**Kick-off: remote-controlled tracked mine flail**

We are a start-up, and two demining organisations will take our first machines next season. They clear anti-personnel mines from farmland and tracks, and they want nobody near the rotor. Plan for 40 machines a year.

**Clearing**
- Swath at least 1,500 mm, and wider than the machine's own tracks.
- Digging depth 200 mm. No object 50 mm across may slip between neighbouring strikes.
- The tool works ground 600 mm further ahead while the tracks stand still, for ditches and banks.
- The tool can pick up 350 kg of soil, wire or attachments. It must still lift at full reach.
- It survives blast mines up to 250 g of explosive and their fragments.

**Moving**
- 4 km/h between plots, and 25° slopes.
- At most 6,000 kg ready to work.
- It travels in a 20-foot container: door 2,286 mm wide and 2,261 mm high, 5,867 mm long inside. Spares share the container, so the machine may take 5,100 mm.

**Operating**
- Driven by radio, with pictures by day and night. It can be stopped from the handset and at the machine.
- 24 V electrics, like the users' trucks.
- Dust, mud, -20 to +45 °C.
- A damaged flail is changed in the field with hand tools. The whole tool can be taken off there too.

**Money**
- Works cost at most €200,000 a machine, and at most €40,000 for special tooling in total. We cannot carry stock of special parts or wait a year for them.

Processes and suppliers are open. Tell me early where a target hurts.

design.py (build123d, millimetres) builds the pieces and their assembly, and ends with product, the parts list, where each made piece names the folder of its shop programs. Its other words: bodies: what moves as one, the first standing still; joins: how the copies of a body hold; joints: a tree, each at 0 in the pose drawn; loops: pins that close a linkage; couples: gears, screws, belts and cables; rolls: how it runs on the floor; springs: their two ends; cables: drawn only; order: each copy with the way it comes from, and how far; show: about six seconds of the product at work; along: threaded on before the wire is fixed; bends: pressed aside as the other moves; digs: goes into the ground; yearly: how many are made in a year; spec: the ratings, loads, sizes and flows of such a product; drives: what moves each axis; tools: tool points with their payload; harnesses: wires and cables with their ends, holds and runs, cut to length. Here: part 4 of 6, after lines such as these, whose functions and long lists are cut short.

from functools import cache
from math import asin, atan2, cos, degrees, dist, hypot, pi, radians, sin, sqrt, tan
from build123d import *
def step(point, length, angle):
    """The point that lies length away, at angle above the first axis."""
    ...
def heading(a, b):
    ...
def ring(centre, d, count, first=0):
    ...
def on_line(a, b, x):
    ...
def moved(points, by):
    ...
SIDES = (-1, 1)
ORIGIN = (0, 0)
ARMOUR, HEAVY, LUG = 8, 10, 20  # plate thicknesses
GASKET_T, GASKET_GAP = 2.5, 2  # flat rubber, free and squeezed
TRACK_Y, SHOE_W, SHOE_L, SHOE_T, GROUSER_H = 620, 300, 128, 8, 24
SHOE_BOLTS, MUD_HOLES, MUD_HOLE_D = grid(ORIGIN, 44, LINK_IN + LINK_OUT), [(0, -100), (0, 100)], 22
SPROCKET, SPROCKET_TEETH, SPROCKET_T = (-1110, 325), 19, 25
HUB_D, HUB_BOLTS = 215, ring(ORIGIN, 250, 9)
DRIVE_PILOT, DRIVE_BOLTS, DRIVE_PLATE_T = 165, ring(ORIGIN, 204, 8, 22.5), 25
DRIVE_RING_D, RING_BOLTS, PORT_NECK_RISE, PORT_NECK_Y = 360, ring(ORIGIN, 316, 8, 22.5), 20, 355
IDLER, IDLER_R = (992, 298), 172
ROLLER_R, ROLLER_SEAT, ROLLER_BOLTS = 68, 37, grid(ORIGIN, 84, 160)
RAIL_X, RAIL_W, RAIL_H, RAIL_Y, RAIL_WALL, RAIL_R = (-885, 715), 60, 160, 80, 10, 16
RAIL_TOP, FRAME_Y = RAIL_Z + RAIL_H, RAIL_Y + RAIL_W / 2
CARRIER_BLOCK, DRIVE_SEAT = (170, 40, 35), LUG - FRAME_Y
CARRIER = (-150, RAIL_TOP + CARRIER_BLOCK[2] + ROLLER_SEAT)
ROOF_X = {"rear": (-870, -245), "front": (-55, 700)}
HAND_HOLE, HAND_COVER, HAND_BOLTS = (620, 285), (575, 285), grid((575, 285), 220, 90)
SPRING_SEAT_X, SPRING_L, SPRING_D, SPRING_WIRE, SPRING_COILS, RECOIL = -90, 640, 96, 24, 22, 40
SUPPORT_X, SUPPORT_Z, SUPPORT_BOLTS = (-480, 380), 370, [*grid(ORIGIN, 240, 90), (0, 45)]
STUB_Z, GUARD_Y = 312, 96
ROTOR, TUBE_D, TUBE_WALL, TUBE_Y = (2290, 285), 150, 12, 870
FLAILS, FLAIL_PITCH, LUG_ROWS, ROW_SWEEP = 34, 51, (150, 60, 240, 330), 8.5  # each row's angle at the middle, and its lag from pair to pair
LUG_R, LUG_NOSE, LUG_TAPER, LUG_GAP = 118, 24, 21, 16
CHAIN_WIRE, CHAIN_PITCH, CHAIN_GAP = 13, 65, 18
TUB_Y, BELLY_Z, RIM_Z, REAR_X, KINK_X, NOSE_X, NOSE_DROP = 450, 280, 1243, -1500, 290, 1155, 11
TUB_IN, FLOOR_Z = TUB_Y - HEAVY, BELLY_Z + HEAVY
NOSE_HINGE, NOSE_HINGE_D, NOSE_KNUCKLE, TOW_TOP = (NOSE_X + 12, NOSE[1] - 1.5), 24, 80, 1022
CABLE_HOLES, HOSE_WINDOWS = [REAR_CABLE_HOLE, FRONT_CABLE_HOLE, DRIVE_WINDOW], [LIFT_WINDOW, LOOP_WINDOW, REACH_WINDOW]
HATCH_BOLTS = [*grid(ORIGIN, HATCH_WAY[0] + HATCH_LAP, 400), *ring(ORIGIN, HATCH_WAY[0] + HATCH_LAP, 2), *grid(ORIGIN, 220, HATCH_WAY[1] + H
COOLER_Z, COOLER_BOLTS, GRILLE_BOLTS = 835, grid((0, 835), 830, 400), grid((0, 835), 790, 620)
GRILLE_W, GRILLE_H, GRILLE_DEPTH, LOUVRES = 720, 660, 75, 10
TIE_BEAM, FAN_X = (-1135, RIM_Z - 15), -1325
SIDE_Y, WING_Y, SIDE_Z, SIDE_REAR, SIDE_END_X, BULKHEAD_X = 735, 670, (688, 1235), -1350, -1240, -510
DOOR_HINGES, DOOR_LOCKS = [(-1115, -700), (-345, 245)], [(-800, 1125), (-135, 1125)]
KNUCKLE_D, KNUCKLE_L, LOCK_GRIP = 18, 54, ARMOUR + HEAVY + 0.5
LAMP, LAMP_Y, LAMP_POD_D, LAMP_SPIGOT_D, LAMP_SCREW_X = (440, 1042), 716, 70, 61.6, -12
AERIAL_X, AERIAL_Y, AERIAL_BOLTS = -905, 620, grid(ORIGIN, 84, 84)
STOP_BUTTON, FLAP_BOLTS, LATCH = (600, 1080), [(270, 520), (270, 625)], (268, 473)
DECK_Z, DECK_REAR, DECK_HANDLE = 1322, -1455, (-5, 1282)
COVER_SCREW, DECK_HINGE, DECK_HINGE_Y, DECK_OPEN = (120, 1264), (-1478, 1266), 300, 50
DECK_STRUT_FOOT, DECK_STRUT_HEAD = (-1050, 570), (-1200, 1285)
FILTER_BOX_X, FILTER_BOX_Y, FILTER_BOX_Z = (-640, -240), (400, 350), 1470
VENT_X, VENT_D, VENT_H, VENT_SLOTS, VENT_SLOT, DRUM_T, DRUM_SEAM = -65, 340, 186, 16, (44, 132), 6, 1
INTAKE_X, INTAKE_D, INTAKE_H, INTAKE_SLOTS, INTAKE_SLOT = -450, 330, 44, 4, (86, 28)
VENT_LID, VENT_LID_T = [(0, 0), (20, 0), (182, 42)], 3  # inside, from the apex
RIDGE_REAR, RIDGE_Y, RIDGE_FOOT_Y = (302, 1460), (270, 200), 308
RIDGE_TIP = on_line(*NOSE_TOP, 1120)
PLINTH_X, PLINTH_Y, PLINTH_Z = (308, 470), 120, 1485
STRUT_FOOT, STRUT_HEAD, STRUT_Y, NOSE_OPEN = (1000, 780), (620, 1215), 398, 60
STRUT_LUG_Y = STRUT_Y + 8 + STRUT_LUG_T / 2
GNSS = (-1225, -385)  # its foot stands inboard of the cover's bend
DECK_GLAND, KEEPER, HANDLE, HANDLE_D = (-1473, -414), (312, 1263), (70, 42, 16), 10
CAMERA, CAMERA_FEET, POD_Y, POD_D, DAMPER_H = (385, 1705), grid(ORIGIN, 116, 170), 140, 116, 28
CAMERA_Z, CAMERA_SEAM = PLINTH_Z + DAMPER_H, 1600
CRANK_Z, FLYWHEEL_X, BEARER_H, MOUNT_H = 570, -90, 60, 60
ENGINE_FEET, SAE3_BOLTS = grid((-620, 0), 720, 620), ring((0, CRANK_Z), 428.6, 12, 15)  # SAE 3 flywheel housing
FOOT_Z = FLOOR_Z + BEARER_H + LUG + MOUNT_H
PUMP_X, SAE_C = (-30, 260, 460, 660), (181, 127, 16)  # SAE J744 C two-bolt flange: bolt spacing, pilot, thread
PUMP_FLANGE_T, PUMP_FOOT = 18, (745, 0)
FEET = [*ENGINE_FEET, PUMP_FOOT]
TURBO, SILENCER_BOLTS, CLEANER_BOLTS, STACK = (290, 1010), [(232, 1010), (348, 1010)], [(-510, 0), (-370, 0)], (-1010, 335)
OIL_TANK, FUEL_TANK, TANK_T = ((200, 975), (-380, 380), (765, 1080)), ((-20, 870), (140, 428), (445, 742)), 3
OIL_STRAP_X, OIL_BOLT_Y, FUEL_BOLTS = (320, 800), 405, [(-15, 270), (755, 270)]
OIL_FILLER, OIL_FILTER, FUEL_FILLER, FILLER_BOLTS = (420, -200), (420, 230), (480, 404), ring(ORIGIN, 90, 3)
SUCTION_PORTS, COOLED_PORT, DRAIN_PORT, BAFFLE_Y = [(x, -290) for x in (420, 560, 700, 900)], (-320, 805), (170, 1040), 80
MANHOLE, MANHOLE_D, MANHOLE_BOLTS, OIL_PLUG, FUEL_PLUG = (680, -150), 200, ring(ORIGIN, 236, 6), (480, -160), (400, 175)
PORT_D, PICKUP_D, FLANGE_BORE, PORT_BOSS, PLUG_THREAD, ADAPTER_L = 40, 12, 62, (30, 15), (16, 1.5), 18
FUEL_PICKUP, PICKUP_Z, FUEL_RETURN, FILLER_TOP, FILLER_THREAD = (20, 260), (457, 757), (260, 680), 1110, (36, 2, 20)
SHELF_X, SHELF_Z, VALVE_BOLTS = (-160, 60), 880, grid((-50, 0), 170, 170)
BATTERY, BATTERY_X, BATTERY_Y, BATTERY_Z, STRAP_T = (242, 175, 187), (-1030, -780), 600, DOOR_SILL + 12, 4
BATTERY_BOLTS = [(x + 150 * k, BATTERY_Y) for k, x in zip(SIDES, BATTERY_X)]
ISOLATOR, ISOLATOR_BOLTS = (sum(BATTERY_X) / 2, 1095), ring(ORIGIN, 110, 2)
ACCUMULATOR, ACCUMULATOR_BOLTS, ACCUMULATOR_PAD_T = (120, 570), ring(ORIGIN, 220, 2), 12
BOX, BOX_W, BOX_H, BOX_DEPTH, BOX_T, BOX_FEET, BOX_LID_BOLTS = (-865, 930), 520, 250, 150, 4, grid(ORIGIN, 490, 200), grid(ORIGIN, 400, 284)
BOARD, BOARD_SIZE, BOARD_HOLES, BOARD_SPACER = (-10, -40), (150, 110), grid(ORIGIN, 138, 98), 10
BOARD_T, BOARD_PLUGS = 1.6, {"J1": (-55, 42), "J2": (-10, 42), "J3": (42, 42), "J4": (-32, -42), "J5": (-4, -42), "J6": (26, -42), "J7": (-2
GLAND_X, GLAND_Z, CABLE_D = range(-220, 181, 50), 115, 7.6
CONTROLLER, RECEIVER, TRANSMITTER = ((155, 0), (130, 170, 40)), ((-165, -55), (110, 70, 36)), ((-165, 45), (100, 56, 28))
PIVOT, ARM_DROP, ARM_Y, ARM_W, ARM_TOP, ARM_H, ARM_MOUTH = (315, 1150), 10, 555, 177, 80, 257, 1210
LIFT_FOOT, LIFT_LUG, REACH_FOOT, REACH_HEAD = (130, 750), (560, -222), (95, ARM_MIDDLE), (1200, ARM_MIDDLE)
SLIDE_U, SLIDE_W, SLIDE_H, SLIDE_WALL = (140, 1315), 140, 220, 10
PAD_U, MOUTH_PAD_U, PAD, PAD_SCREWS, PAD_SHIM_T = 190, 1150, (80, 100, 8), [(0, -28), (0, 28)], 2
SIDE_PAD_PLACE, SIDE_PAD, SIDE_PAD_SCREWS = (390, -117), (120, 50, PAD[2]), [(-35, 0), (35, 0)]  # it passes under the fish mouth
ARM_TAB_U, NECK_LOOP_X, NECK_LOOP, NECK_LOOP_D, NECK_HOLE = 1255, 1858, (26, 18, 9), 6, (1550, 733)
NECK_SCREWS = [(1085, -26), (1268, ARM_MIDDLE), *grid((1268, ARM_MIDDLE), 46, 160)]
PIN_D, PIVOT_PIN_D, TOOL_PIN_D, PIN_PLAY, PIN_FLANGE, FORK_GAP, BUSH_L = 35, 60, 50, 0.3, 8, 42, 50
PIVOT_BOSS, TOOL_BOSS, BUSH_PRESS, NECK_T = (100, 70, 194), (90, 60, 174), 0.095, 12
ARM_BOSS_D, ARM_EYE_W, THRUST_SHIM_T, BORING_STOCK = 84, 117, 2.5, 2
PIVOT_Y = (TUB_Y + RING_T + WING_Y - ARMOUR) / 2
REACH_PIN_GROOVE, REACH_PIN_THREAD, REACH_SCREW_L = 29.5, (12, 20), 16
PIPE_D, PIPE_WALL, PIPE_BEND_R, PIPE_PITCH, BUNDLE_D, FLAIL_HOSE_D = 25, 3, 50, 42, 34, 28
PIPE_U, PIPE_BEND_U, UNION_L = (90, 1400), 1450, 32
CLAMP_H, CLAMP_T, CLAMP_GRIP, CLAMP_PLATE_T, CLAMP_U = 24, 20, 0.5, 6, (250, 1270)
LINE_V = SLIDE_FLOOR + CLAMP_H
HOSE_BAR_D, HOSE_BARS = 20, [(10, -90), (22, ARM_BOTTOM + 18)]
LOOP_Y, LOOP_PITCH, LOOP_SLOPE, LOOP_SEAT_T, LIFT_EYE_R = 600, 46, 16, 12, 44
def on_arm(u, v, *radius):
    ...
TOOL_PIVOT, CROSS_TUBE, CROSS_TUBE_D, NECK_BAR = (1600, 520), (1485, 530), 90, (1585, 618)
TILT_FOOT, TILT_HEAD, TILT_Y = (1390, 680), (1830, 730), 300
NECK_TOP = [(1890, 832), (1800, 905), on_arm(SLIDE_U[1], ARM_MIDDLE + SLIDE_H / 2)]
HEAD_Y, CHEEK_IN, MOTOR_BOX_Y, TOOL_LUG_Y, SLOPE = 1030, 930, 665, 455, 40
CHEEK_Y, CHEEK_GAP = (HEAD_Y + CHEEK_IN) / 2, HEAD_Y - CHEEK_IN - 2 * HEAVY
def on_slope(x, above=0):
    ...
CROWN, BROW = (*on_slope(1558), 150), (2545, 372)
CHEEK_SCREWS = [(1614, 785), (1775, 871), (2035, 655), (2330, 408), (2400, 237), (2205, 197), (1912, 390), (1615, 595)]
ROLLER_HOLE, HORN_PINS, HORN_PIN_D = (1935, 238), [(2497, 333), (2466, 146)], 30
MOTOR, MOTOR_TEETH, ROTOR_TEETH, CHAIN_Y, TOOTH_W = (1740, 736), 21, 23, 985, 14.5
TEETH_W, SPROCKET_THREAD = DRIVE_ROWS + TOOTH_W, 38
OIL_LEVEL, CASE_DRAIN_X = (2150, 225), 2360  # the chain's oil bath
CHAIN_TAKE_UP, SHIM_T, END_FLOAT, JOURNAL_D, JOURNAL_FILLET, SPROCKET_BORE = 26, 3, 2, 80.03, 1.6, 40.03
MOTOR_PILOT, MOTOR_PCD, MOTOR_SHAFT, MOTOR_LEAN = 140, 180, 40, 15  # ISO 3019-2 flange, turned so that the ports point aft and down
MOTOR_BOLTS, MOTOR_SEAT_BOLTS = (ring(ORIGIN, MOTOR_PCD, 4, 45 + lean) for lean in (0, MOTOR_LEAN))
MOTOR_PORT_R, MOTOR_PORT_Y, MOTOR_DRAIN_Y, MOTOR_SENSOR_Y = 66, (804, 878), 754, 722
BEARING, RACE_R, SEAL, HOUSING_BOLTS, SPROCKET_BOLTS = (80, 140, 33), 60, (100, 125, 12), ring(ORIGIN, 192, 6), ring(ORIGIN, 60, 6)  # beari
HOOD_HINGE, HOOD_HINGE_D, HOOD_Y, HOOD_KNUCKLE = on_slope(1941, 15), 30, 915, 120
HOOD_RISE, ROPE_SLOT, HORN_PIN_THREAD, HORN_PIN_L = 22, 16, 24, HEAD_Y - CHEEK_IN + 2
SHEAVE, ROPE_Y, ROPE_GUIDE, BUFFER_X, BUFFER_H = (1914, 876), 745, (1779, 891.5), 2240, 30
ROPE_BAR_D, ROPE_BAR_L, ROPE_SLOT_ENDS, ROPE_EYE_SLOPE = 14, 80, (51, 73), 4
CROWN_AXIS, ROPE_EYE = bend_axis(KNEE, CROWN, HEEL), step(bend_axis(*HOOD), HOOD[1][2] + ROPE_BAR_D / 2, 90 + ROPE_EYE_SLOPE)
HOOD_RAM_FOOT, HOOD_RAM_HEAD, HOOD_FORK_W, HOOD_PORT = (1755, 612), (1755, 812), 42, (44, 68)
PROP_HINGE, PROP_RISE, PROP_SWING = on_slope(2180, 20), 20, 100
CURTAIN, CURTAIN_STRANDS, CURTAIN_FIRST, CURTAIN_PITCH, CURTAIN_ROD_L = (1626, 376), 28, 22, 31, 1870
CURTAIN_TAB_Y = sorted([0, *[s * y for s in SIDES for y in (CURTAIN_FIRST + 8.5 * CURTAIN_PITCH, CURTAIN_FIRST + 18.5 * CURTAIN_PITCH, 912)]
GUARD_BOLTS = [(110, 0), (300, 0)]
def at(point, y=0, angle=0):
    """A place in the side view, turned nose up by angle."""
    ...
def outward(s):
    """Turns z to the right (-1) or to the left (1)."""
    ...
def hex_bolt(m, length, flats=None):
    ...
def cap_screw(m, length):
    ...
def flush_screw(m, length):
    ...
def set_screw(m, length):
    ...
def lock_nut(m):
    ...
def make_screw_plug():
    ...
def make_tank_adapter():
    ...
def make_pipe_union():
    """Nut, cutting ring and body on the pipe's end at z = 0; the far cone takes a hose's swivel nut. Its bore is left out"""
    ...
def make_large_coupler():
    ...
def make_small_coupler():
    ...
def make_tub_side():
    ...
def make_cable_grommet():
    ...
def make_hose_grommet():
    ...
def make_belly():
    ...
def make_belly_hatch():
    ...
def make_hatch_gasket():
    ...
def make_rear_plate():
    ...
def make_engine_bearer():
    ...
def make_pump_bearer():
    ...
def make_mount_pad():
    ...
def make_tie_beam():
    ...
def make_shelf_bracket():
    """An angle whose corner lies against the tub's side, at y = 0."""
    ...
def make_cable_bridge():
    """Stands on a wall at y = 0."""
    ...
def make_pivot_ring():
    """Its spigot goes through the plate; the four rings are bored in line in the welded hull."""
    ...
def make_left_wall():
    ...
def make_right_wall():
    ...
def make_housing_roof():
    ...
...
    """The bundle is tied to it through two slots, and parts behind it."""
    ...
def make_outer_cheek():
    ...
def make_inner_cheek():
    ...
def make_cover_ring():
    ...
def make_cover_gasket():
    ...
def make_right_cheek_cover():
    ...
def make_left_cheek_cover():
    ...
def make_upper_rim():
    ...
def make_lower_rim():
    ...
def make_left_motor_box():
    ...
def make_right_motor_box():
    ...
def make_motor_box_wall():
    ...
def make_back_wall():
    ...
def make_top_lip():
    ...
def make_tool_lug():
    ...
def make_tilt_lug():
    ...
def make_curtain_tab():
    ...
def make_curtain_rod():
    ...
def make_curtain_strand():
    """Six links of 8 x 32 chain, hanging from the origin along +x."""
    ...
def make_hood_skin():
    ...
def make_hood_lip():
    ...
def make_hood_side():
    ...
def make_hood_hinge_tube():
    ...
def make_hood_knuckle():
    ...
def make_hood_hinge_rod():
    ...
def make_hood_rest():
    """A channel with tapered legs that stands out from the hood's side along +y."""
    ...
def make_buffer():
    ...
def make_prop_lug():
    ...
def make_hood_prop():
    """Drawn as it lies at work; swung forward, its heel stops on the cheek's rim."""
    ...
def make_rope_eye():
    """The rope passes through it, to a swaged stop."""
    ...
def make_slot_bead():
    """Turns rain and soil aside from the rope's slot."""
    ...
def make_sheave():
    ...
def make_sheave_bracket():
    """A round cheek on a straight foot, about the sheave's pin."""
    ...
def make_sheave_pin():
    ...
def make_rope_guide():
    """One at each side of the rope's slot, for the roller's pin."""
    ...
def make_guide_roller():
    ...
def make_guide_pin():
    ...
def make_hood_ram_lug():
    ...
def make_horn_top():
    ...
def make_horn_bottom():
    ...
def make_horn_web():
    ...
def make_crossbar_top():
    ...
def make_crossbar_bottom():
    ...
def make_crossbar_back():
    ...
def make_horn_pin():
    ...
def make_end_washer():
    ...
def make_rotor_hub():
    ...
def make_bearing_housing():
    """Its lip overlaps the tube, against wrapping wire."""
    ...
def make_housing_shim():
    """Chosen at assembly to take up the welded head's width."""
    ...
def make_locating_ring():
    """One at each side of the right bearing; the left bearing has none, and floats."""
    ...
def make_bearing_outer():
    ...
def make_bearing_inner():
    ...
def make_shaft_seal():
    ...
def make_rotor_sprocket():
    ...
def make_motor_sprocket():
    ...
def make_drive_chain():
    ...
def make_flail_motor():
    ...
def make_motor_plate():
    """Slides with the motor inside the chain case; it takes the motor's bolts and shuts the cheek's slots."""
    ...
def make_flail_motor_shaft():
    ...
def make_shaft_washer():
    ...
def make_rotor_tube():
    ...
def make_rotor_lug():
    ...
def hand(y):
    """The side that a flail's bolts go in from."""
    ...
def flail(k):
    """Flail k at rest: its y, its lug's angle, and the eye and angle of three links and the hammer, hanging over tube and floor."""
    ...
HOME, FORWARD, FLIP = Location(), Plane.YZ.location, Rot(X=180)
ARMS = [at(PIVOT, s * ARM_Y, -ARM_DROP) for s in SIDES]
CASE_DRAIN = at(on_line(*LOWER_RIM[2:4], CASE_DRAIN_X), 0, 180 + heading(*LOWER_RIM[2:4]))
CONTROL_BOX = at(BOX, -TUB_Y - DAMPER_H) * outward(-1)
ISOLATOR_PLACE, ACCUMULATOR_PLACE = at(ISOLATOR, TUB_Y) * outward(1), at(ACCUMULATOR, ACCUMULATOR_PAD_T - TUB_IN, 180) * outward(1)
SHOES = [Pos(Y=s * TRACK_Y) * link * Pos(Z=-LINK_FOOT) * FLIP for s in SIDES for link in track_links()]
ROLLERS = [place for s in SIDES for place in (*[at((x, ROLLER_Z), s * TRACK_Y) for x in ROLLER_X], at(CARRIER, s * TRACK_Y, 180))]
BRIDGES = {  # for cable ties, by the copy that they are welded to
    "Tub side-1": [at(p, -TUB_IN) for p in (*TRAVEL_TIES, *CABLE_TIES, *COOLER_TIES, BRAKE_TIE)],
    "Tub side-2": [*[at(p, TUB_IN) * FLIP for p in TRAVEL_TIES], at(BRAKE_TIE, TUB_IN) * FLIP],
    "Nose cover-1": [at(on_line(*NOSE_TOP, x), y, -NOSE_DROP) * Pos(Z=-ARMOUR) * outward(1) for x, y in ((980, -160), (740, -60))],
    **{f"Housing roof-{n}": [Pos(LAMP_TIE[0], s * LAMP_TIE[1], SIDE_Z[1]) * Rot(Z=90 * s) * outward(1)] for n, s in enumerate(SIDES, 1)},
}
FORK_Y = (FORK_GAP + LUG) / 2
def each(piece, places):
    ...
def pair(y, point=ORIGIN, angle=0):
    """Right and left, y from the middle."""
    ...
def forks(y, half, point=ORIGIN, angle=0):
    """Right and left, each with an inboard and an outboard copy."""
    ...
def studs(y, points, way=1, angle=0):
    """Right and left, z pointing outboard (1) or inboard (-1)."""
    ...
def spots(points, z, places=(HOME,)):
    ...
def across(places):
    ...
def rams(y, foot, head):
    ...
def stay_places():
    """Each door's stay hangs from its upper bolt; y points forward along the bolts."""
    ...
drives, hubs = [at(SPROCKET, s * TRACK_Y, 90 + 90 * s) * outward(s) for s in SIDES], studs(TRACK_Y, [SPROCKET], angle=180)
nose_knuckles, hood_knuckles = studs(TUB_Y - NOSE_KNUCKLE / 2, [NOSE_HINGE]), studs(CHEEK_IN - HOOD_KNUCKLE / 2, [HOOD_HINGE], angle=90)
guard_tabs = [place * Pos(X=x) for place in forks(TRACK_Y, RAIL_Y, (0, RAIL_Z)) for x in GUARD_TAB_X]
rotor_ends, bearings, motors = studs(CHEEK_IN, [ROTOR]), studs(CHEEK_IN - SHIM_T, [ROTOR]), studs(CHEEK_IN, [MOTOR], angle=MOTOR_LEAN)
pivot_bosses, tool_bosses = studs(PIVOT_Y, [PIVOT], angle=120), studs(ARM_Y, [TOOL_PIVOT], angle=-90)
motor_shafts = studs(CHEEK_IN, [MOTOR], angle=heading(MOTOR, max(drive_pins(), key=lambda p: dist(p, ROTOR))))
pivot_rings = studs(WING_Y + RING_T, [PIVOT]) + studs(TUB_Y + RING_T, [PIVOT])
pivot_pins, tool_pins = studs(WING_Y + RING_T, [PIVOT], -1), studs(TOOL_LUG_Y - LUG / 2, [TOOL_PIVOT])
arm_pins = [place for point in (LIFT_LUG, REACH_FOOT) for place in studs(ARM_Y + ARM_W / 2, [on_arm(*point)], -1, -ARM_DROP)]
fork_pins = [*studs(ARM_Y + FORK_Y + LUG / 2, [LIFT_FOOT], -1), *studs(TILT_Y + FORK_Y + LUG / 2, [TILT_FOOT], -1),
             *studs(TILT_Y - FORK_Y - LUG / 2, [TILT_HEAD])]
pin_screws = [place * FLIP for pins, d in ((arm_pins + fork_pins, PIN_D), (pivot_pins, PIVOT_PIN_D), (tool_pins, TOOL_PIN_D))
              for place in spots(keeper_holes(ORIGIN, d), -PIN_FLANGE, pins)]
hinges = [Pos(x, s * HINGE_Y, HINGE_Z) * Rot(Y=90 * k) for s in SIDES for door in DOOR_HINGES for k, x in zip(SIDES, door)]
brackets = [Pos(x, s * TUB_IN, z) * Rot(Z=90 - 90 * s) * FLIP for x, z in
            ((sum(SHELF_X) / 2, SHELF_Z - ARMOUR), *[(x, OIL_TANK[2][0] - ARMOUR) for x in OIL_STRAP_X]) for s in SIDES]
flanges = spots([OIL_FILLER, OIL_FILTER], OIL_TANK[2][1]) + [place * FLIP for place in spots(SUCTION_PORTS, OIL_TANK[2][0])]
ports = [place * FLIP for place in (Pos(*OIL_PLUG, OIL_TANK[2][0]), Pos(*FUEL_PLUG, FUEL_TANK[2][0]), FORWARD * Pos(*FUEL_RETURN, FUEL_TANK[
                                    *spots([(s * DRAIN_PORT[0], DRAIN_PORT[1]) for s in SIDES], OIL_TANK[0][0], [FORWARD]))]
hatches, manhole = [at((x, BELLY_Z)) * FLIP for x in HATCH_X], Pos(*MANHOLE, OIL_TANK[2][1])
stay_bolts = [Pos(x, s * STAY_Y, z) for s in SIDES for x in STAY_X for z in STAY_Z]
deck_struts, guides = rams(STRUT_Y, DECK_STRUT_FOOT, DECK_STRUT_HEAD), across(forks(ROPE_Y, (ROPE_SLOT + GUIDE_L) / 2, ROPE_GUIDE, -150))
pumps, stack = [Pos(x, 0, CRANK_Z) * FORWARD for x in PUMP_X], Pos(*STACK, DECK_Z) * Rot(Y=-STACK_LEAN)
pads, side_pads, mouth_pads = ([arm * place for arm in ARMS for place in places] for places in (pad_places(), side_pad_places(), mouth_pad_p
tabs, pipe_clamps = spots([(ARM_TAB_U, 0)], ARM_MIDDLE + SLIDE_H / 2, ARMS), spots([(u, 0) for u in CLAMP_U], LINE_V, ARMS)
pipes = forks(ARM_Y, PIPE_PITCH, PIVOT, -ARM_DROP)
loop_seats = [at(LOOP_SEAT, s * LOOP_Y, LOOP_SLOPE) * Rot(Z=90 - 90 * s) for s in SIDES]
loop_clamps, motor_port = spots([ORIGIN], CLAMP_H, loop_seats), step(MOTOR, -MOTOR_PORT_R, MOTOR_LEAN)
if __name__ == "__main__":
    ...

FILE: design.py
    aerials = [Pos(AERIAL_X, s * AERIAL_Y, RIM_Z) for s in SIDES]
    flails = [flail(k) for k in range(FLAILS)]
    edge_on = Pos(X=(CHAIN_GAP + CHAIN_WIRE) / 2) * Rot(X=90)

    assembly = Compound(children=[
        make_belly(),  # Belly-1
        *each(make_tub_side(), pair(TUB_Y - HEAVY / 2)),  # Tub side
        make_rear_plate(),  # Rear plate-1
        make_rear_deck(),  # Rear deck-1
        *each(make_engine_bearer(), [at((x, FLOOR_Z + BEARER_H / 2)) for x, _ in ENGINE_FEET[::2]]),  # Engine bearer
        at((PUMP_FOOT[0], FLOOR_Z + BEARER_H / 2)) * make_pump_bearer(),  # Pump bearer-1
        *each(make_mount_pad(), spots(FEET, FLOOR_Z + BEARER_H)),  # Mount pad
        *each(make_hatch_gasket(), spots([ORIGIN], GASKET_GAP / 2, hatches)),  # Hatch gasket
        *each(make_belly_hatch(), spots([ORIGIN], GASKET_GAP + HEAVY / 2, hatches)),  # Belly hatch
        *each(hex_bolt(10, 22), spots(HATCH_BOLTS, GASKET_GAP + HEAVY, hatches)),  # Hatch bolt
        *each(make_cable_grommet(), studs(TUB_Y, CABLE_HOLES)),  # Cable grommet
        *each(make_hose_grommet(), studs(TUB_Y, HOSE_WINDOWS)),  # Hose grommet
        at(TIE_BEAM) * make_tie_beam(),  # Tie beam-1
        *each(make_cable_bridge(), sum(BRIDGES.values(), [])),  # Cable bridge
        *each(make_shelf_bracket(), brackets),  # Shelf bracket
        *each(make_cover_tab(), pair(TUB_IN - 6, COVER_SCREW)),  # Cover tab
        *each(make_deck_lug(), forks(DECK_HINGE_Y, HEAVY + 1, DECK_HINGE)),  # Deck lug
        *each(make_housing_floor(), [Pos(Z=SIDE_Z[0] - ARMOUR / 2) * turn for turn in (FLIP, HOME)]),  # Housing floor
        *each(make_housing_roof(), [Pos(Z=SIDE_Z[1] + ARMOUR / 2) * turn for turn in (FLIP, HOME)]),  # Housing roof
        *each(make_housing_end(), [Pos(X=SIDE_END_X) * Rot(Z=a) for a in (180, 0)]),  # Housing end
        *each(make_bulkhead(), [Pos(X=BULKHEAD_X) * Rot(Z=a) for a in (180, 0)]),  # Bulkhead
        *each(make_lift_lug(), forks(ARM_Y, FORK_Y, LIFT_FOOT)),  # Lift lug
        *each(make_loop_seat(), loop_seats),  # Loop seat
        *each(make_loop_clamp(), [place * turn for place in loop_clamps for turn in (FLIP, HOME)]),  # Loop clamp
        *each(make_loop_clamp_plate(), loop_clamps),  # Loop clamp plate
        HOME * make_right_wall(),  # Right wall-1
        HOME * make_left_wall(),  # Left wall-1
        *each(make_pivot_ring(), pivot_rings),  # Pivot ring
        at(LAMP, -LAMP_Y) * make_right_lamp_pod(),  # Right lamp pod-1
        at(LAMP, LAMP_Y) * make_left_lamp_pod(),  # Left lamp pod-1
        *each(make_lamp(), [place * FORWARD for place in pair(LAMP_Y, LAMP)]),  # Lamp
        *each(make_lamp_lens(), [place * FORWARD for place in pair(LAMP_Y, LAMP)]),  # Lamp lens
        *each(set_screw(4, 6), [place * Pos(X=LAMP_SCREW_X, Z=-LAMP_POD_D / 2) * FLIP for place in pair(LAMP_Y, LAMP)]),  # Lamp screw
        *each(make_rear_door(), pair(SIDE_Y - ARMOUR / 2)),  # Rear door
        *each(make_front_door(), pair(SIDE_Y - ARMOUR / 2)),  # Front door
        *each(make_door_knuckle(), [hinge * Pos(Z=k * (KNUCKLE_L / 2 + 0.2)) for hinge in hinges for k in SIDES]),  # Door knuckle
        *each(cap_screw(8, 120), [hinge * Pos(Z=KNUCKLE_L + 0.2) for hinge in hinges]),  # Hinge bolt
        *each(lock_nut(8), [hinge * FLIP * Pos(Z=KNUCKLE_L + 0.6) for hinge in hinges]),  # Hinge nut
        *each(make_door_stop(), [at(p, s * (SIDE_Y - ARMOUR - HEAVY / 2)) for s in SIDES for p in DOOR_LOCKS]),  # Door stop
        *each(make_lock_body(), studs(SIDE_Y, DOOR_LOCKS)),  # Lock body
        *each(make_lock_plug(), studs(SIDE_Y, DOOR_LOCKS)),  # Lock plug
        *each(make_lock_cam(), [at(p, s * (SIDE_Y - LOCK_GRIP - 2)) for s in SIDES for p in DOOR_LOCKS]),  # Lock cam
        *each(hex_bolt(6, 10), studs(SIDE_Y - LOCK_GRIP - 4, DOOR_LOCKS, -1)),  # Cam screw
        *each(make_stay_lug(), [place * Pos(X=-14) * Rot(Z=90 - 90 * hand(place.position.Y)) for place in stay_bolts]),  # Stay lug
        *each(make_stay_barrel(), stay_places()),  # Stay barrel
        *each(make_stay_rod(), stay_places()),  # Stay rod
        *each(make_pivot_flap(), [Pos(Z=RIM_Z + 3) * turn for turn in (FLIP, HOME)]),  # Pivot flap
        *each(hex_bolt(8, 16), [Pos(x, s * y, RIM_Z + 6) for s in SIDES for x, y in FLAP_BOLTS]),  # Flap bolt
        make_grille_frame(),  # Grille frame-1
        *each(make_grille_side(), pair((GRILLE_W + ARMOUR) / 2, (REAR_X - ARMOUR, COOLER_Z))),  # Grille side
        *each(make_louvre(), [at((REAR_X - 46, COOLER_Z + 64 * (k - (LOUVRES - 1) / 2)), 0, 45) for k in range(LOUVRES)]),  # Louvre
        *each(hex_bolt(8, 16), [place * FLIP for place in spots(GRILLE_BOLTS, REAR_X - ARMOUR, [FORWARD])]),  # Grille bolt

        make_engine_cover(),  # Engine cover-1
        make_engine_cover_end(),  # Engine cover end-1
        make_filter_box(),  # Filter box-1
        *each(make_filter_box_end(), [Pos(X=x - k * ARMOUR / 2) for k, x in zip(SIDES, FILTER_BOX_X)]),  # Filter box end
        at((VENT_X, DECK_Z)) * make_vent_drum(),  # Vent drum-1
        at((VENT_X, DECK_Z + VENT_H + on_line(*VENT_LID[1:], VENT_D / 2)[1])) * FLIP * make_vent_lid(),  # Vent lid-1
        at((INTAKE_X, FILTER_BOX_Z)) * make_intake_drum(),  # Intake drum-1
        at((INTAKE_X, FILTER_BOX_Z + INTAKE_H)) * make_intake_lid(),  # Intake lid-1
        stack * make_exhaust_stack(),  # Exhaust stack-1
        stack * make_exhaust_elbow(),  # Exhaust elbow-1
        *each(flush_screw(8, 25), studs(TUB_Y, [COVER_SCREW])),  # Cover screw
        *each(make_cover_lug(), pair(DECK_HINGE_Y, DECK_HINGE)),  # Cover lug
        *each(hex_bolt(12, 55, 22), studs(DECK_HINGE_Y + 1.5 * HEAVY + 1, [DECK_HINGE])),  # Deck hinge bolt
        *each(lock_nut(12), studs(DECK_HINGE_Y - 1.5 * HEAVY - 1, [DECK_HINGE], -1)),  # Deck hinge nut
        *each(make_deck_strut_lug(), pair(STRUT_LUG_Y, DECK_STRUT_HEAD)),  # Deck strut lug
        *each(make_deck_strut_barrel(), deck_struts),  # Deck strut barrel
        *each(make_deck_strut_rod(), deck_struts),  # Deck strut rod
        make_nose_cover(),  # Nose cover-1
        make_nose_cover_end(),  # Nose cover end-1
        *each(make_nose_bead(), pair(TUB_Y + 6, (KINK_X, RIM_Z + 9), -NOSE_DROP)),  # Nose bead
        at(RIDGE_REAR, 0, heading(RIDGE_REAR, RIDGE_TIP)) * make_ridge_top(),  # Ridge top-1
        *each(make_ridge_side(), [ridge_side(s)[0].location for s in SIDES]),  # Ridge side
        make_ridge_back(),  # Ridge back-1
        *each(make_handle(), [ridge_side(s)[0].location * Pos(90, 85) * Rot(Z=-10) * Rot(X=90 + 90 * s) * Pos(Z=ARMOUR / 2) for s in SIDES]
              + studs(TUB_Y, [DECK_HANDLE])),  # Handle
        make_plinth(),  # Plinth-1
        *each(make_plinth_side(), pair(PLINTH_Y - 3)),  # Plinth side
        at(NOSE_HINGE) * outward(1) * make_nose_hinge_tube(),  # Nose hinge tube-1
        *each(make_nose_knuckle(), nose_knuckles),  # Nose knuckle
        at(NOSE_HINGE) * outward(1) * make_nose_hinge_rod(),  # Nose hinge rod-1
        *each(lock_nut(12), studs(TUB_Y, [NOSE_HINGE])),  # Nose hinge nut
        at((NOSE_X + 18, NOSE_HINGE[1] + 60)) * make_nose_boss(),  # Nose boss-1
        *each(make_latch_keeper(), studs(TUB_Y + 19, [KEEPER])),  # Latch keeper
        *each(make_cover_latch(), pair(LATCH[1], (LATCH[0], RIM_Z))),  # Cover latch
        *each(hex_bolt(8, 16), pair(LATCH[1], (LATCH[0], RIM_Z + 8))),  # Latch bolt
        at(STRUT_HEAD, STRUT_LUG_Y, -NOSE_DROP) * make_strut_lug(),  # Strut lug-1
        *each(make_strut_boss(), studs((TUB_IN + STRUT_Y + 8) / 2, [STRUT_FOOT, DECK_STRUT_FOOT])[1:]),  # Strut boss
        rams(STRUT_Y, STRUT_FOOT, STRUT_HEAD)[1] * make_strut_barrel(),  # Strut barrel-1
        rams(STRUT_Y, STRUT_FOOT, STRUT_HEAD)[1] * make_strut_rod(),  # Strut rod-1
        *each(make_strut_bolt(), [at(p, STRUT_Y - 8) * outward(-1) for p in (STRUT_FOOT, STRUT_HEAD)] + studs(STRUT_Y - 8, [DECK_STRUT_FOOT, DECK_STRUT_HEAD], -1)
              + [place * Pos(X=8) * FORWARD for place in stay_bolts]),  # Strut bolt
        *each(make_damper(), spots(CAMERA_FEET, PLINTH_Z, [Pos(X=CAMERA[0])]) + spots(BOX_FEET, -DAMPER_H, [CONTROL_BOX])),  # Damper
        *each(hex_bolt(8, 16), spots(CAMERA_FEET, CAMERA_Z + 8, [Pos(X=CAMERA[0])]) + spots(BOX_FEET, BOX_T, [CONTROL_BOX])),  # Damper bolt
        at((CAMERA[0], CAMERA_Z)) * make_camera_base(),  # Camera base-1
        at((CAMERA[0], CAMERA_SEAM)) * make_camera_body(),  # Camera body-1
        at(CAMERA) * make_camera_pods(),  # Camera pods-1
        at(CAMERA, -POD_Y) * FORWARD * make_day_window(),  # Day window-1
        at(CAMERA, POD_Y) * FORWARD * make_thermal_window(),  # Thermal window-1
        aerials[0] * make_mast(),  # Mast-1
        aerials[0] * make_mast_aerial(),  # Mast aerial-1
        aerials[1] * make_whip_aerial(),  # Whip aerial-1
        *each(hex_bolt(8, 16), spots(AERIAL_BOLTS, 8, aerials)),  # Aerial bolt
        Pos(*GNSS, DECK_Z) * make_gnss_aerial(),  # GNSS aerial-1

        *each(make_frame_rail(), forks(TRACK_Y, RAIL_Y)),  # Frame rail
        *each(make_idler_guide(), [Pos(0, s * (TRACK_Y + k * FRAME_Y), IDLER[1]) * Rot(X=90 - 90 * s * k) for s in SIDES for k in SIDES]),  # Idler guide
        *each(make_spring_seat(), pair(TRACK_Y, (SPRING_SEAT_X, IDLER[1]))),  # Spring seat
        *each(make_rear_frame_roof(), [Pos(sum(ROOF_X["rear"]) / 2, s * TRACK_Y, RAIL_TOP) * Rot(Z=90 - 90 * s) for s in SIDES]),  # Rear frame roof
        *each(make_front_frame_roof(), [Pos(sum(ROOF_X["front"]) / 2, s * TRACK_Y, RAIL_TOP) * Rot(Z=90 - 90 * s) for s in SIDES]),  # Front frame roof
        *each(make_carrier_block(), forks(TRACK_Y, RAIL_Y, (CARRIER[0], RAIL_TOP + CARRIER_BLOCK[2] / 2))),  # Carrier block
        *each(make_rear_rock_guard(), forks(TRACK_Y, GUARD_Y)),  # Rear rock guard
        *each(make_front_rock_guard(), forks(TRACK_Y, GUARD_Y)),  # Front rock guard
        *each(make_guard_tab(), guard_tabs),  # Guard tab
        *each(cap_screw(10, 30), [tab * Pos(Z=-LUG) * FLIP for tab in guard_tabs]),  # Tab bolt
        *each(make_drive_plate(), pair(TRACK_Y - FRAME_Y - DRIVE_PLATE_T / 2, SPROCKET)),  # Drive plate
        *each(make_frame_stub(), [at((x, STUB_Z), s * (TUB_Y + LUG + 20)) for s in SIDES for x in SUPPORT_X]),  # Frame stub
        *each(make_frame_flange(), [at((x, SUPPORT_Z), s * (TUB_Y + LUG / 2)) for s in SIDES for x in SUPPORT_X]),  # Frame flange
        *each(hex_bolt(16, 30), studs(TUB_IN, [p for x in SUPPORT_X for p in moved(SUPPORT_BOLTS, (x, SUPPORT_Z))], -1)),  # Frame bolt
        *each(make_hand_cover(), pair(TRACK_Y + FRAME_Y + ARMOUR / 2)),  # Hand cover
        *each(hex_bolt(10, 20), studs(TRACK_Y + FRAME_Y + ARMOUR, HAND_BOLTS)),  # Hand cover bolt
        *each(make_travel_motor(), drives),  # Travel motor
        *each(make_drive_ring(), pair(TRACK_Y + DRIVE_SEAT - LUG / 2, SPROCKET)),  # Drive ring
        *each(hex_bolt(12, 40), [place * FLIP for place in spots(DRIVE_BOLTS, -FRAME_Y, drives)]),  # Drive bolt
        *each(hex_bolt(16, 45), spots(RING_BOLTS, DRIVE_SEAT, drives)),  # Ring bolt
        *each(make_travel_hub(), hubs),  # Travel hub
        *each(make_track_sprocket(), pair(TRACK_Y, SPROCKET, 180)),  # Track sprocket
        *each(hex_bolt(12, 45), spots(HUB_BOLTS, SPROCKET_T / 2, hubs)),  # Hub bolt
        *each(make_roller_axle(), ROLLERS),  # Roller axle
        *each(make_roller_shell(), across(ROLLERS)),  # Roller shell
        *each(hex_bolt(10, 40), [place * FLIP for place in spots(ROLLER_BOLTS, 7, ROLLERS)]),  # Roller bolt
        *each(make_idler_yoke(), pair(TRACK_Y, IDLER)),  # Idler yoke
        *each(make_idler_wheel(), studs(TRACK_Y, [IDLER])),  # Idler wheel
        *each(make_track_adjuster(), [place * FORWARD for place in pair(TRACK_Y, (SPRING_SEAT_X, IDLER[1]))]),  # Track adjuster
        *each(make_recoil_spring(), [place * FORWARD for place in pair(TRACK_Y, (SPRING_SEAT_X, IDLER[1]))]),  # Recoil spring
        *each(lock_nut(16), [place * FORWARD * FLIP for place in pair(TRACK_Y, (SPRING_SEAT_X - LUG, IDLER[1]))]),  # Recoil nut
        *each(make_track_chain(), pair(TRACK_Y)),  # Track chain
        *each(make_track_shoe(), SHOES),  # Track shoe
        *each(hex_bolt(12, 25), spots(SHOE_BOLTS, SHOE_T, SHOES)),  # Shoe bolt

        *each(make_engine_mount(), spots(FEET, FOOT_Z - MOUNT_H)),  # Engine mount
        make_engine(),  # Engine-1
        *each(lock_nut(16), spots(ENGINE_FEET, FOOT_Z + 16) + spots([PUMP_FOOT], FOOT_Z + HEAVY)),  # Mount nut
        Pos(FLYWHEEL_X, 0, CRANK_Z) * FORWARD * make_pump_drive(),  # Pump drive-1
        *each(hex_bolt(10, 30), spots(SAE3_BOLTS, FLYWHEEL_X + 12, [FORWARD])),  # Bell bolt
        pumps[0] * make_flail_pump(),  # Flail pump-1
        *each(make_travel_pump(), pumps[1:3]),  # Travel pump
        pumps[3] * make_gear_pump(),  # Gear pump-1
        *each(hex_bolt(16, 35), spots(ring(ORIGIN, SAE_C[0], 2), PUMP_FLANGE_T, pumps[:1])),  # Flail pump bolt
        *each(hex_bolt(16, 35), spots(ring(ORIGIN, SAE_C[0], 2), PUMP_FLANGE_T, pumps[1:3])),  # Pump bolt
        make_pump_stay(),  # Pump stay-1
        *each(hex_bolt(16, 45), spots(ring(ORIGIN, SAE_C[0], 2), PUMP_FLANGE_T + HEAVY, pumps[3:])),  # Gear pump bolt
        make_silencer(),  # Silencer-1
        make_air_cleaner(),  # Air cleaner-1
        make_intake_duct(),  # Intake duct-1
        *each(hex_bolt(10, 25), [place * FLIP for place in spots(SILENCER_BOLTS, -710, [FORWARD])] + spots(CLEANER_BOLTS, 1100)),  # Engine bolt
        make_cooler(),  # Cooler-1
        Pos(FAN_X, 0, COOLER_Z) * FORWARD * make_fan(),  # Fan-1
        *each(hex_bolt(8, 16), spots(COOLER_BOLTS, REAR_X + HEAVY + ARMOUR, [FORWARD])),  # Cooler bolt
        make_oil_tank_shell(),  # Oil tank shell-1
        *each(make_tank_strainer(), spots([ORIGIN], HEAVY, flanges[2:])),  # Tank strainer
        Pos(OIL_TANK[0][0], *COOLED_PORT) * FORWARD * make_tank_diffuser(),  # Tank diffuser-1
        *each(make_port_boss(), ports),  # Port boss
        *each(make_tank_adapter(), spots([ORIGIN], PORT_BOSS[1], ports[2:])),  # Tank adapter
        *each(make_screw_plug(), spots([ORIGIN], PORT_BOSS[1], ports[:2]) + studs(CHEEK_IN, [OIL_LEVEL], -1) + [place * CASE_DRAIN for place in pair(CHEEK_Y)]),  # Screw plug
        manhole * make_manhole_ring(),  # Manhole ring-1
        manhole * Pos(Z=HEAVY) * make_manhole_cover(),  # Manhole cover-1
        *each(hex_bolt(8, 16), spots(MANHOLE_BOLTS, HEAVY + ARMOUR, [manhole])),  # Manhole bolt
        *each(make_oil_tank_end(), pair(OIL_TANK[1][1] - TANK_T / 2)),  # Oil tank end
        Pos(Y=BAFFLE_Y) * make_oil_tank_baffle(),  # Oil tank baffle-1
        make_oil_tank_top(),  # Oil tank top-1
        *each(make_oil_tank_strap(), [at((x, OIL_TANK[2][0] - ARMOUR / 2)) for x in OIL_STRAP_X]),  # Oil tank strap
        Pos(Y=sum(FUEL_TANK[1]) / 2) * make_fuel_tank_shell(),  # Fuel tank shell-1
        *each(make_fuel_tank_end(), [Pos(Y=y - s * TANK_T / 2) for s, y in zip(SIDES, FUEL_TANK[1])]),  # Fuel tank end
        make_fuel_tank_top(),  # Fuel tank top-1
        Pos(Y=FUEL_BOLTS[0][1]) * make_fuel_tank_strap(),  # Fuel tank strap-1
        *each(make_tank_flange(), flanges),  # Tank flange
        Pos(*FUEL_PICKUP, sum(PICKUP_Z) / 2) * make_fuel_pickup(),  # Fuel pickup-1
        Pos(*FUEL_FILLER, (FUEL_TANK[2][1] + FILLER_TOP) / 2) * make_fuel_neck(),  # Fuel neck-1
        Pos(*FUEL_FILLER, FILLER_TOP) * make_fuel_cap(),  # Fuel cap-1
        flanges[0] * Pos(Z=HEAVY) * make_filler(),  # Filler-1
        flanges[1] * Pos(Z=HEAVY) * make_return_filter(),  # Return filter-1
        *each(hex_bolt(8, 16), spots(FILLER_BOLTS, HEAVY + 8, flanges)),  # Filler bolt
        *each(hex_bolt(10, 20), [place * Pos(0, TUB_IN - OIL_BOLT_Y, -ARMOUR) * FLIP for place in brackets] + spots(FUEL_BOLTS, FLOOR_Z + HEAVY)),  # Bracket bolt
        make_valve_shelf(),  # Valve shelf-1
        Pos(Z=SHELF_Z) * make_valve_block(),  # Valve block-1
        *each(hex_bolt(8, 16), spots(VALVE_BOLTS, SHELF_Z + 8)),  # Valve bolt
        ACCUMULATOR_PLACE * make_accumulator_pad(),  # Accumulator pad-1
        ACCUMULATOR_PLACE * make_accumulator(),  # Accumulator-1
        ISOLATOR_PLACE * make_isolator(),  # Isolator-1
        *each(hex_bolt(8, 16), spots(ACCUMULATOR_BOLTS, 8, [ACCUMULATOR_PLACE]) + spots(ISOLATOR_BOLTS, 8, [ISOLATOR_PLACE])),  # Wall bolt
        Pos(Y=BATTERY_Y) * make_battery_tray(),  # Battery tray-1
        make_battery_frame(),  # Battery frame-1
        *each(make_battery(), [Pos(x, BATTERY_Y, BATTERY_Z) for x in BATTERY_X]),  # Battery

        Pos(Y=BATTERY_Y) * make_battery_bar(),  # Battery bar-1
        *each(hex_bolt(8, 20), spots(BATTERY_BOLTS, BATTERY_Z + ARMOUR + STRAP_T)),  # Battery bolt
        *each(make_stop_button(), [Pos(SIDE_END_X - ARMOUR / 2, s * STOP_BUTTON[0], STOP_BUTTON[1]) * FORWARD * FLIP for s in SIDES]),  # Stop button
        CONTROL_BOX * make_control_tray(),  # Control tray-1
        CONTROL_BOX * make_control_lid(),  # Control lid-1
        CONTROL_BOX * Pos(Z=BOX_DEPTH + GASKET_GAP / 2) * make_lid_gasket(),  # Lid gasket-1
        *each(make_end_gasket(), [CONTROL_BOX * Pos(X=s * (BOX_W / 2 + GASKET_GAP - GASKET_T / 2)) for s in SIDES]),  # End gasket
        *each(cap_screw(4, 10), spots(unit_screws(), BOX_T + 5, [CONTROL_BOX]) + spots(BOX_LID_BOLTS, BOX_DEPTH + GASKET_GAP + 2, [CONTROL_BOX])),  # Box screw
        CONTROL_BOX * Pos(*CONTROLLER[0], BOX_T) * make_controller(),  # Controller-1
        CONTROL_BOX * Pos(*RECEIVER[0], BOX_T) * make_receiver(),  # Receiver-1
        CONTROL_BOX * Pos(*TRANSMITTER[0], BOX_T) * make_video_transmitter(),  # Video transmitter-1
        *each(make_board_spacer(), spots(moved(BOARD_HOLES, BOARD), BOX_T, [CONTROL_BOX])),  # Board spacer
        CONTROL_BOX * Pos(*BOARD, BOX_T + BOARD_SPACER) * make_stop_board(),  # Stop board-1
        *each(cap_screw(4, 16), spots(moved(BOARD_HOLES, BOARD), BOX_T + BOARD_SPACER + BOARD_T, [CONTROL_BOX])),  # Board screw
        *each(make_gland(), [CONTROL_BOX * Pos(x, BOX_H / 2, GLAND_Z) * outward(1) for x in GLAND_X] + [Pos(*DECK_GLAND, RIM_Z)]),  # Gland

        *each(make_arm_side(), forks(ARM_Y, (ARM_W - ARMOUR) / 2, PIVOT, -ARM_DROP)),  # Arm side
        *each(make_arm_boss(), [place for p in (LIFT_LUG, REACH_FOOT) for place in forks(ARM_Y, (ARM_W - LUG) / 2 - ARMOUR, on_arm(*p), -ARM_DROP)]),  # Arm boss
        *each(make_arm_top(), ARMS),  # Arm top
        *each(make_arm_bottom(), ARMS),  # Arm bottom
        *each(make_arm_collar(), ARMS),  # Arm collar
        *each(make_arm_doubler(), pair(ARM_Y + ARM_W / 2 + 3, PIVOT, -ARM_DROP)),  # Arm doubler
        *each(make_pivot_boss(), pivot_bosses),  # Pivot boss
        *each(make_pivot_bush(), across(forks(PIVOT_Y, (PIVOT_BOSS[2] - BUSH_L) / 2, PIVOT))),  # Pivot bush
        *each(make_pivot_shim(), across(forks(PIVOT_Y, (PIVOT_BOSS[2] + THRUST_SHIM_T) / 2, PIVOT))),  # Pivot shim
        *each(make_slide_tube(), ARMS),  # Slide tube
        *each(make_pad_shim(), pads + mouth_pads),  # Pad shim
        *each(make_side_pad_shim(), side_pads),  # Side pad shim
        *each(make_slide_pad(), spots([ORIGIN], PAD_SHIM_T, pads)),  # Slide pad
        *each(make_side_pad(), spots([ORIGIN], PAD_SHIM_T, side_pads)),  # Side pad
        *each(make_mouth_pad(), spots([ORIGIN], PAD_SHIM_T, mouth_pads)),  # Mouth pad
        *each(flush_screw(6, 16), spots(PAD_SCREWS, PAD[2], pads) + spots(SIDE_PAD_SCREWS, PAD[2], side_pads)),  # Pad screw
        *each(hex_bolt(8, 16), [place * FLIP for place in spots(PAD_SCREWS, -ARMOUR, mouth_pads[::2])]),  # Mouth bolt
        *each(flush_screw(8, 20), [place * FLIP for place in spots(PAD_SCREWS, 3 - 2 * ARMOUR, mouth_pads[1::2])] + spots([ORIGIN], HEAVY, tabs)),  # Collar screw
        *each(make_arm_tab(), tabs),  # Arm tab
        *each(make_neck_plate(), pair(ARM_Y - (SLIDE_W + NECK_T) / 2)),  # Neck plate
        *each(make_outer_neck_plate(), pair(ARM_Y + (SLIDE_W + NECK_T) / 2)),  # Outer neck plate
        *each(hex_bolt(10, 22), [arm * at(p, s * k * (SLIDE_W / 2 + NECK_T)) * outward(s * k) for s, arm in zip(SIDES, ARMS) for k in SIDES for p in NECK_SCREWS]),  # Neck bolt
        *each(make_neck_top(), pair(ARM_Y)),  # Neck top
        *each(make_neck_cap(), pair(ARM_Y)),  # Neck cap
        *each(make_neck_loop(), pair(ARM_Y, on_line(*NECK_TOP[:2], NECK_LOOP_X), heading(NECK_TOP[1], NECK_TOP[0]))),  # Neck loop
        *each(make_neck_front(), pair(ARM_Y)),  # Neck front
        *each(make_tool_boss(), tool_bosses),  # Tool boss
        *each(make_grease_nipple(), [boss * Pos(X=d / 2) * FORWARD for bosses, (d, *_) in ((pivot_bosses, PIVOT_BOSS), (tool_bosses, TOOL_BOSS)) for boss in bosses]),  # Grease nipple
        *each(make_tool_bush(), across(forks(ARM_Y, (TOOL_BOSS[2] - BUSH_L) / 2, TOOL_PIVOT))),  # Tool bush
        *each(make_tool_shim(), across(forks(ARM_Y, (TOOL_BOSS[2] + THRUST_SHIM_T) / 2, TOOL_PIVOT))),  # Tool shim
        at(CROSS_TUBE) * outward(1) * make_cross_tube(),  # Cross tube-1
        *each(make_cross_tube_cap(), studs(ARM_Y + SLIDE_W / 2 + NECK_T, [CROSS_TUBE])),  # Cross tube cap
        *each(make_tilt_bracket(), forks(TILT_Y, FORK_Y)),  # Tilt bracket
        *each(make_lift_barrel(), [ram * turn for ram, turn in zip(rams(ARM_Y, LIFT_FOOT, on_arm(*LIFT_LUG)), (FLIP, HOME))]),  # Lift barrel
        *each(make_lift_rod(), rams(ARM_Y, LIFT_FOOT, on_arm(*LIFT_LUG))),  # Lift rod
        *each(make_reach_barrel(), [arm * at(REACH_FOOT) for arm in ARMS]),  # Reach barrel
        *each(make_reach_rod(), [arm * at(REACH_FOOT) for arm in ARMS]),  # Reach rod
        *each(make_tilt_barrel(), rams(TILT_Y, TILT_FOOT, TILT_HEAD)),  # Tilt barrel
        *each(make_tilt_rod(), rams(TILT_Y, TILT_FOOT, TILT_HEAD)),  # Tilt rod
        *each(make_tilt_guard(), rams(TILT_Y, TILT_FOOT, TILT_HEAD)),  # Tilt guard
        *each(hex_bolt(8, 12), spots(GUARD_BOLTS, 54, rams(TILT_Y, TILT_FOOT, TILT_HEAD))),  # Guard bolt
        *each(make_flail_pipe(), pipes),  # Flail pipe
        *each(make_pipe_union(), [pipe * at((u, LINE_V - 2 * PIPE_BEND_R * k)) * FORWARD * FLIP for k, u in enumerate(PIPE_U) for pipe in pipes]),  # Pipe union
        *each(make_pipe_clamp(), [place * turn for place in pipe_clamps for turn in (FLIP, HOME)]),  # Pipe clamp
        *each(make_pipe_clamp_plate(), pipe_clamps),  # Pipe clamp plate
        *each(hex_bolt(6, 65), [place * FLIP for place in spots(clamp_bolts(PIPE_PITCH), -CLAMP_H - SLIDE_WALL, pipe_clamps)]
              + spots(clamp_bolts(LOOP_PITCH), CLAMP_H + CLAMP_PLATE_T, loop_clamps)),  # Clamp bolt
        *each(make_hose_bar(), studs(ARM_Y, [on_arm(*p) for p in HOSE_BARS])),  # Hose bar
        *each(make_neck_bar(), pair(ARM_Y, NECK_BAR)),  # Neck bar
        *each(make_reach_pin(), studs(ARM_Y, [on_arm(*REACH_HEAD)], -1)),  # Reach pin
        *each(set_screw(8, REACH_SCREW_L), [arm * at(REACH_HEAD) * Pos(X=REACH_PIN_GROOVE / 2 + REACH_SCREW_L) * FORWARD for arm in ARMS]),  # Reach pin screw
        *each(make_arm_pin(), arm_pins),  # Arm pin
        *each(make_fork_pin(), fork_pins),  # Fork pin
        *each(make_pivot_pin(), pivot_pins),  # Pivot pin
        *each(make_tool_pin(), tool_pins),  # Tool pin
        *each(flush_screw(8, 16), pin_screws),  # Pin screw

        make_back_wall(),  # Back wall-1
        make_top_lip(),  # Top lip-1
        *each(make_inner_cheek(), pair(CHEEK_IN + HEAVY / 2)),  # Inner cheek
        *each(make_outer_cheek(), pair(HEAD_Y - HEAVY / 2)),  # Outer cheek
        *each(make_upper_rim(), pair(CHEEK_Y)),  # Upper rim
        *each(make_lower_rim(), pair(CHEEK_Y)),  # Lower rim
        *each(make_cover_ring(), pair(HEAD_Y - HEAVY - ARMOUR / 2)),  # Cover ring
        *each(make_cover_gasket(), pair(HEAD_Y - (HEAVY + ARMOUR) / 2)),  # Cover gasket
        Pos(Y=ARMOUR / 2 - HEAD_Y) * make_right_cheek_cover(),  # Right cheek cover-1
        Pos(Y=HEAD_Y - ARMOUR / 2) * make_left_cheek_cover(),  # Left cheek cover-1
        *each(flush_screw(8, 20), studs(HEAD_Y, CHEEK_SCREWS)),  # Cheek screw
        Pos(Y=-(MOTOR_BOX_Y + CHEEK_IN) / 2) * make_right_motor_box(),  # Right motor box-1
        Pos(Y=(MOTOR_BOX_Y + CHEEK_IN) / 2) * make_left_motor_box(),  # Left motor box-1
        *each(make_motor_box_wall(), pair(MOTOR_BOX_Y - LUG / 2)),  # Motor box wall
        *each(make_tool_lug(), pair(TOOL_LUG_Y)),  # Tool lug
        *each(make_tilt_lug(), forks(TILT_Y, FORK_Y)),  # Tilt lug
        *each(make_curtain_tab(), [Pos(Y=y) for y in CURTAIN_TAB_Y]),  # Curtain tab
        at(CURTAIN, CURTAIN_ROD_L / 2) * outward(1) * make_curtain_rod(),  # Curtain rod-1
        *each(lock_nut(12), studs(CURTAIN_TAB_Y[-1] + HEAVY / 2, [CURTAIN])),  # Curtain nut
        *each(make_curtain_strand(), [at(step(CURTAIN, 0.45, -90), s * (CURTAIN_FIRST + CURTAIN_PITCH * k), -90) for s in SIDES for k in range(CURTAIN_STRANDS)]),  # Curtain strand
        *each(make_hood_knuckle(), hood_knuckles),  # Hood knuckle
        at(HOOD_HINGE) * outward(1) * make_hood_hinge_tube(),  # Hood hinge tube-1
        at(HOOD_HINGE) * outward(1) * make_hood_hinge_rod(),  # Hood hinge rod-1
        *each(lock_nut(16), studs(CHEEK_IN, [HOOD_HINGE], angle=-SLOPE)),  # Hood hinge nut
        *each(set_screw(6, 6), [place * FORWARD for place in spots([(12, 0)], 0, nose_knuckles) + spots([(14, 0)], 0, hood_knuckles + guides[::2])]),  # Knuckle screw
        make_hood_skin(),  # Hood skin-1
        make_hood_lip(),  # Hood lip-1
        *each(make_hood_side(), pair(HOOD_Y + HEAVY / 2)),  # Hood side
        *each(make_hood_rest(), [at(on_slope(BUFFER_X, BUFFER_H), s * (HOOD_Y + HEAVY), -SLOPE) * Rot(Z=90 - 90 * s) for s in SIDES]),  # Hood rest
        *each(make_buffer(), pair(CHEEK_Y, on_slope(BUFFER_X), -SLOPE)),  # Buffer
        *each(make_prop_lug(), pair(CHEEK_Y - HEAVY / 2, PROP_HINGE, -SLOPE)),  # Prop lug
        *each(make_hood_prop(), pair(CHEEK_Y + HEAVY / 2 + 0.2, PROP_HINGE, -SLOPE)),  # Hood prop
        *each(hex_bolt(12, 40, 22), studs(CHEEK_Y + HEAVY + 0.4, [PROP_HINGE])),  # Prop bolt
        *each(lock_nut(12), studs(CHEEK_Y - HEAVY, [PROP_HINGE], -1)),  # Prop nut
        *each(make_rope_eye(), studs(ROPE_Y, [ROPE_EYE], angle=ROPE_EYE_SLOPE)),  # Rope eye
        *each(make_slot_bead(), studs(ROPE_Y, [step(CROWN_AXIS, CROWN[2] + ROPE_BAR_D / 2, ROPE_SLOT_ENDS[1] - 2)])),  # Slot bead
        *each(make_sheave_bracket(), forks(ROPE_Y, 28, SHEAVE, -SLOPE)),  # Sheave bracket
        *each(make_sheave(), studs(ROPE_Y, [SHEAVE])),  # Sheave
        *each(make_sheave_pin(), studs(ROPE_Y, [SHEAVE])),  # Sheave pin
        *each(make_rope_guide(), guides),  # Rope guide
        *each(make_guide_roller(), studs(ROPE_Y, [ROPE_GUIDE])),  # Guide roller
        *each(make_guide_pin(), studs(ROPE_Y, [ROPE_GUIDE])),  # Guide pin
        *each(make_hood_ram_lug(), forks(ROPE_Y, HOOD_FORK_W / 2 - 6)),  # Hood ram lug
        *each(make_hood_barrel(), rams(ROPE_Y, HOOD_RAM_FOOT, HOOD_RAM_HEAD)),  # Hood barrel
        *each(make_hood_rod(), rams(ROPE_Y, HOOD_RAM_FOOT, HOOD_RAM_HEAD)),  # Hood rod
        *each(hex_bolt(12, 60, 22), studs(ROPE_Y + HOOD_FORK_W / 2, [HOOD_RAM_FOOT])),  # Hood ram bolt
        *each(lock_nut(12), studs(ROPE_Y - HOOD_FORK_W / 2, [HOOD_RAM_FOOT], -1)),  # Hood ram nut
        *each(make_horn_top(), pair(CHEEK_Y)),  # Horn top
        *each(make_horn_bottom(), pair(CHEEK_Y)),  # Horn bottom
        *each(make_horn_web(), forks(CHEEK_Y, (CHEEK_GAP - ARMOUR) / 2 - 0.5)),  # Horn web
        make_crossbar_top(),  # Crossbar top-1
        make_crossbar_bottom(),  # Crossbar bottom-1
        make_crossbar_back(),  # Crossbar back-1
        *each(make_horn_pin(), studs(HEAD_Y, HORN_PINS, -1)),  # Horn pin
        *each(make_end_washer(), studs(HEAD_Y - HORN_PIN_L, HORN_PINS, -1)),  # End washer
        *each(make_shaft_washer(), studs(CHAIN_Y + TEETH_W / 2, [MOTOR])),  # Shaft washer
        *each(hex_bolt(12, 25), studs(HEAD_Y - HORN_PIN_L - 5, HORN_PINS, -1) + studs(CHAIN_Y + TEETH_W / 2 + 5, [MOTOR])),  # End bolt

        *each(make_flail_motor(), motors),  # Flail motor
        *each(hex_bolt(12, 40), [place * FLIP for place in spots(MOTOR_BOLTS, -18, motors)]),  # Motor bolt
        *each(make_motor_plate(), pair(CHEEK_IN + 1.5 * HEAVY, MOTOR)),  # Motor plate
        *each(make_large_coupler(), [at(motor_port, s * y, MOTOR_LEAN) * FORWARD * FLIP for s in SIDES for y in MOTOR_PORT_Y]),  # Large coupler
        *each(make_small_coupler(), [place * FORWARD * FLIP for place in pair(MOTOR_DRAIN_Y, motor_port, MOTOR_LEAN)]
              + [ram * at(HOOD_PORT) for ram in rams(ROPE_Y, HOOD_RAM_FOOT, HOOD_RAM_HEAD)]),  # Small coupler
        *each(make_flail_motor_shaft(), motor_shafts),  # Flail motor shaft
        *each(make_motor_sprocket(), motor_shafts),  # Motor sprocket
        *each(make_drive_chain(), pair(CHAIN_Y)),  # Drive chain
        *each(make_rotor_sprocket(), rotor_ends),  # Rotor sprocket
        *each(cap_screw(10, 110), spots(SPROCKET_BOLTS, CHAIN_Y - CHEEK_IN + TEETH_W / 2, rotor_ends)),  # Sprocket screw
        *each(make_housing_shim(), bearings),  # Housing shim
        *each(make_bearing_housing(), bearings),  # Bearing housing
        *each(hex_bolt(12, 40), spots(HOUSING_BOLTS, HEAVY, rotor_ends)),  # Housing bolt
        *each(make_bearing_outer(), bearings),  # Bearing outer
        *each(make_bearing_inner(), bearings),  # Bearing inner
        *each(make_locating_ring(), [bearings[0] * Pos(Z=-END_FLOAT / 2 - k * (BEARING[2] + END_FLOAT)) for k in (1, 0)]),  # Locating ring
        *each(make_shaft_seal(), bearings),  # Shaft seal
        *each(make_rotor_hub(), bearings),  # Rotor hub
        at(ROTOR) * outward(1) * make_rotor_tube(),  # Rotor tube-1
        *each(make_rotor_lug(), [at(ROTOR, y + s * (LUG_GAP + HEAVY) / 2, angle) for y, angle, _ in flails for s in SIDES]),  # Rotor lug
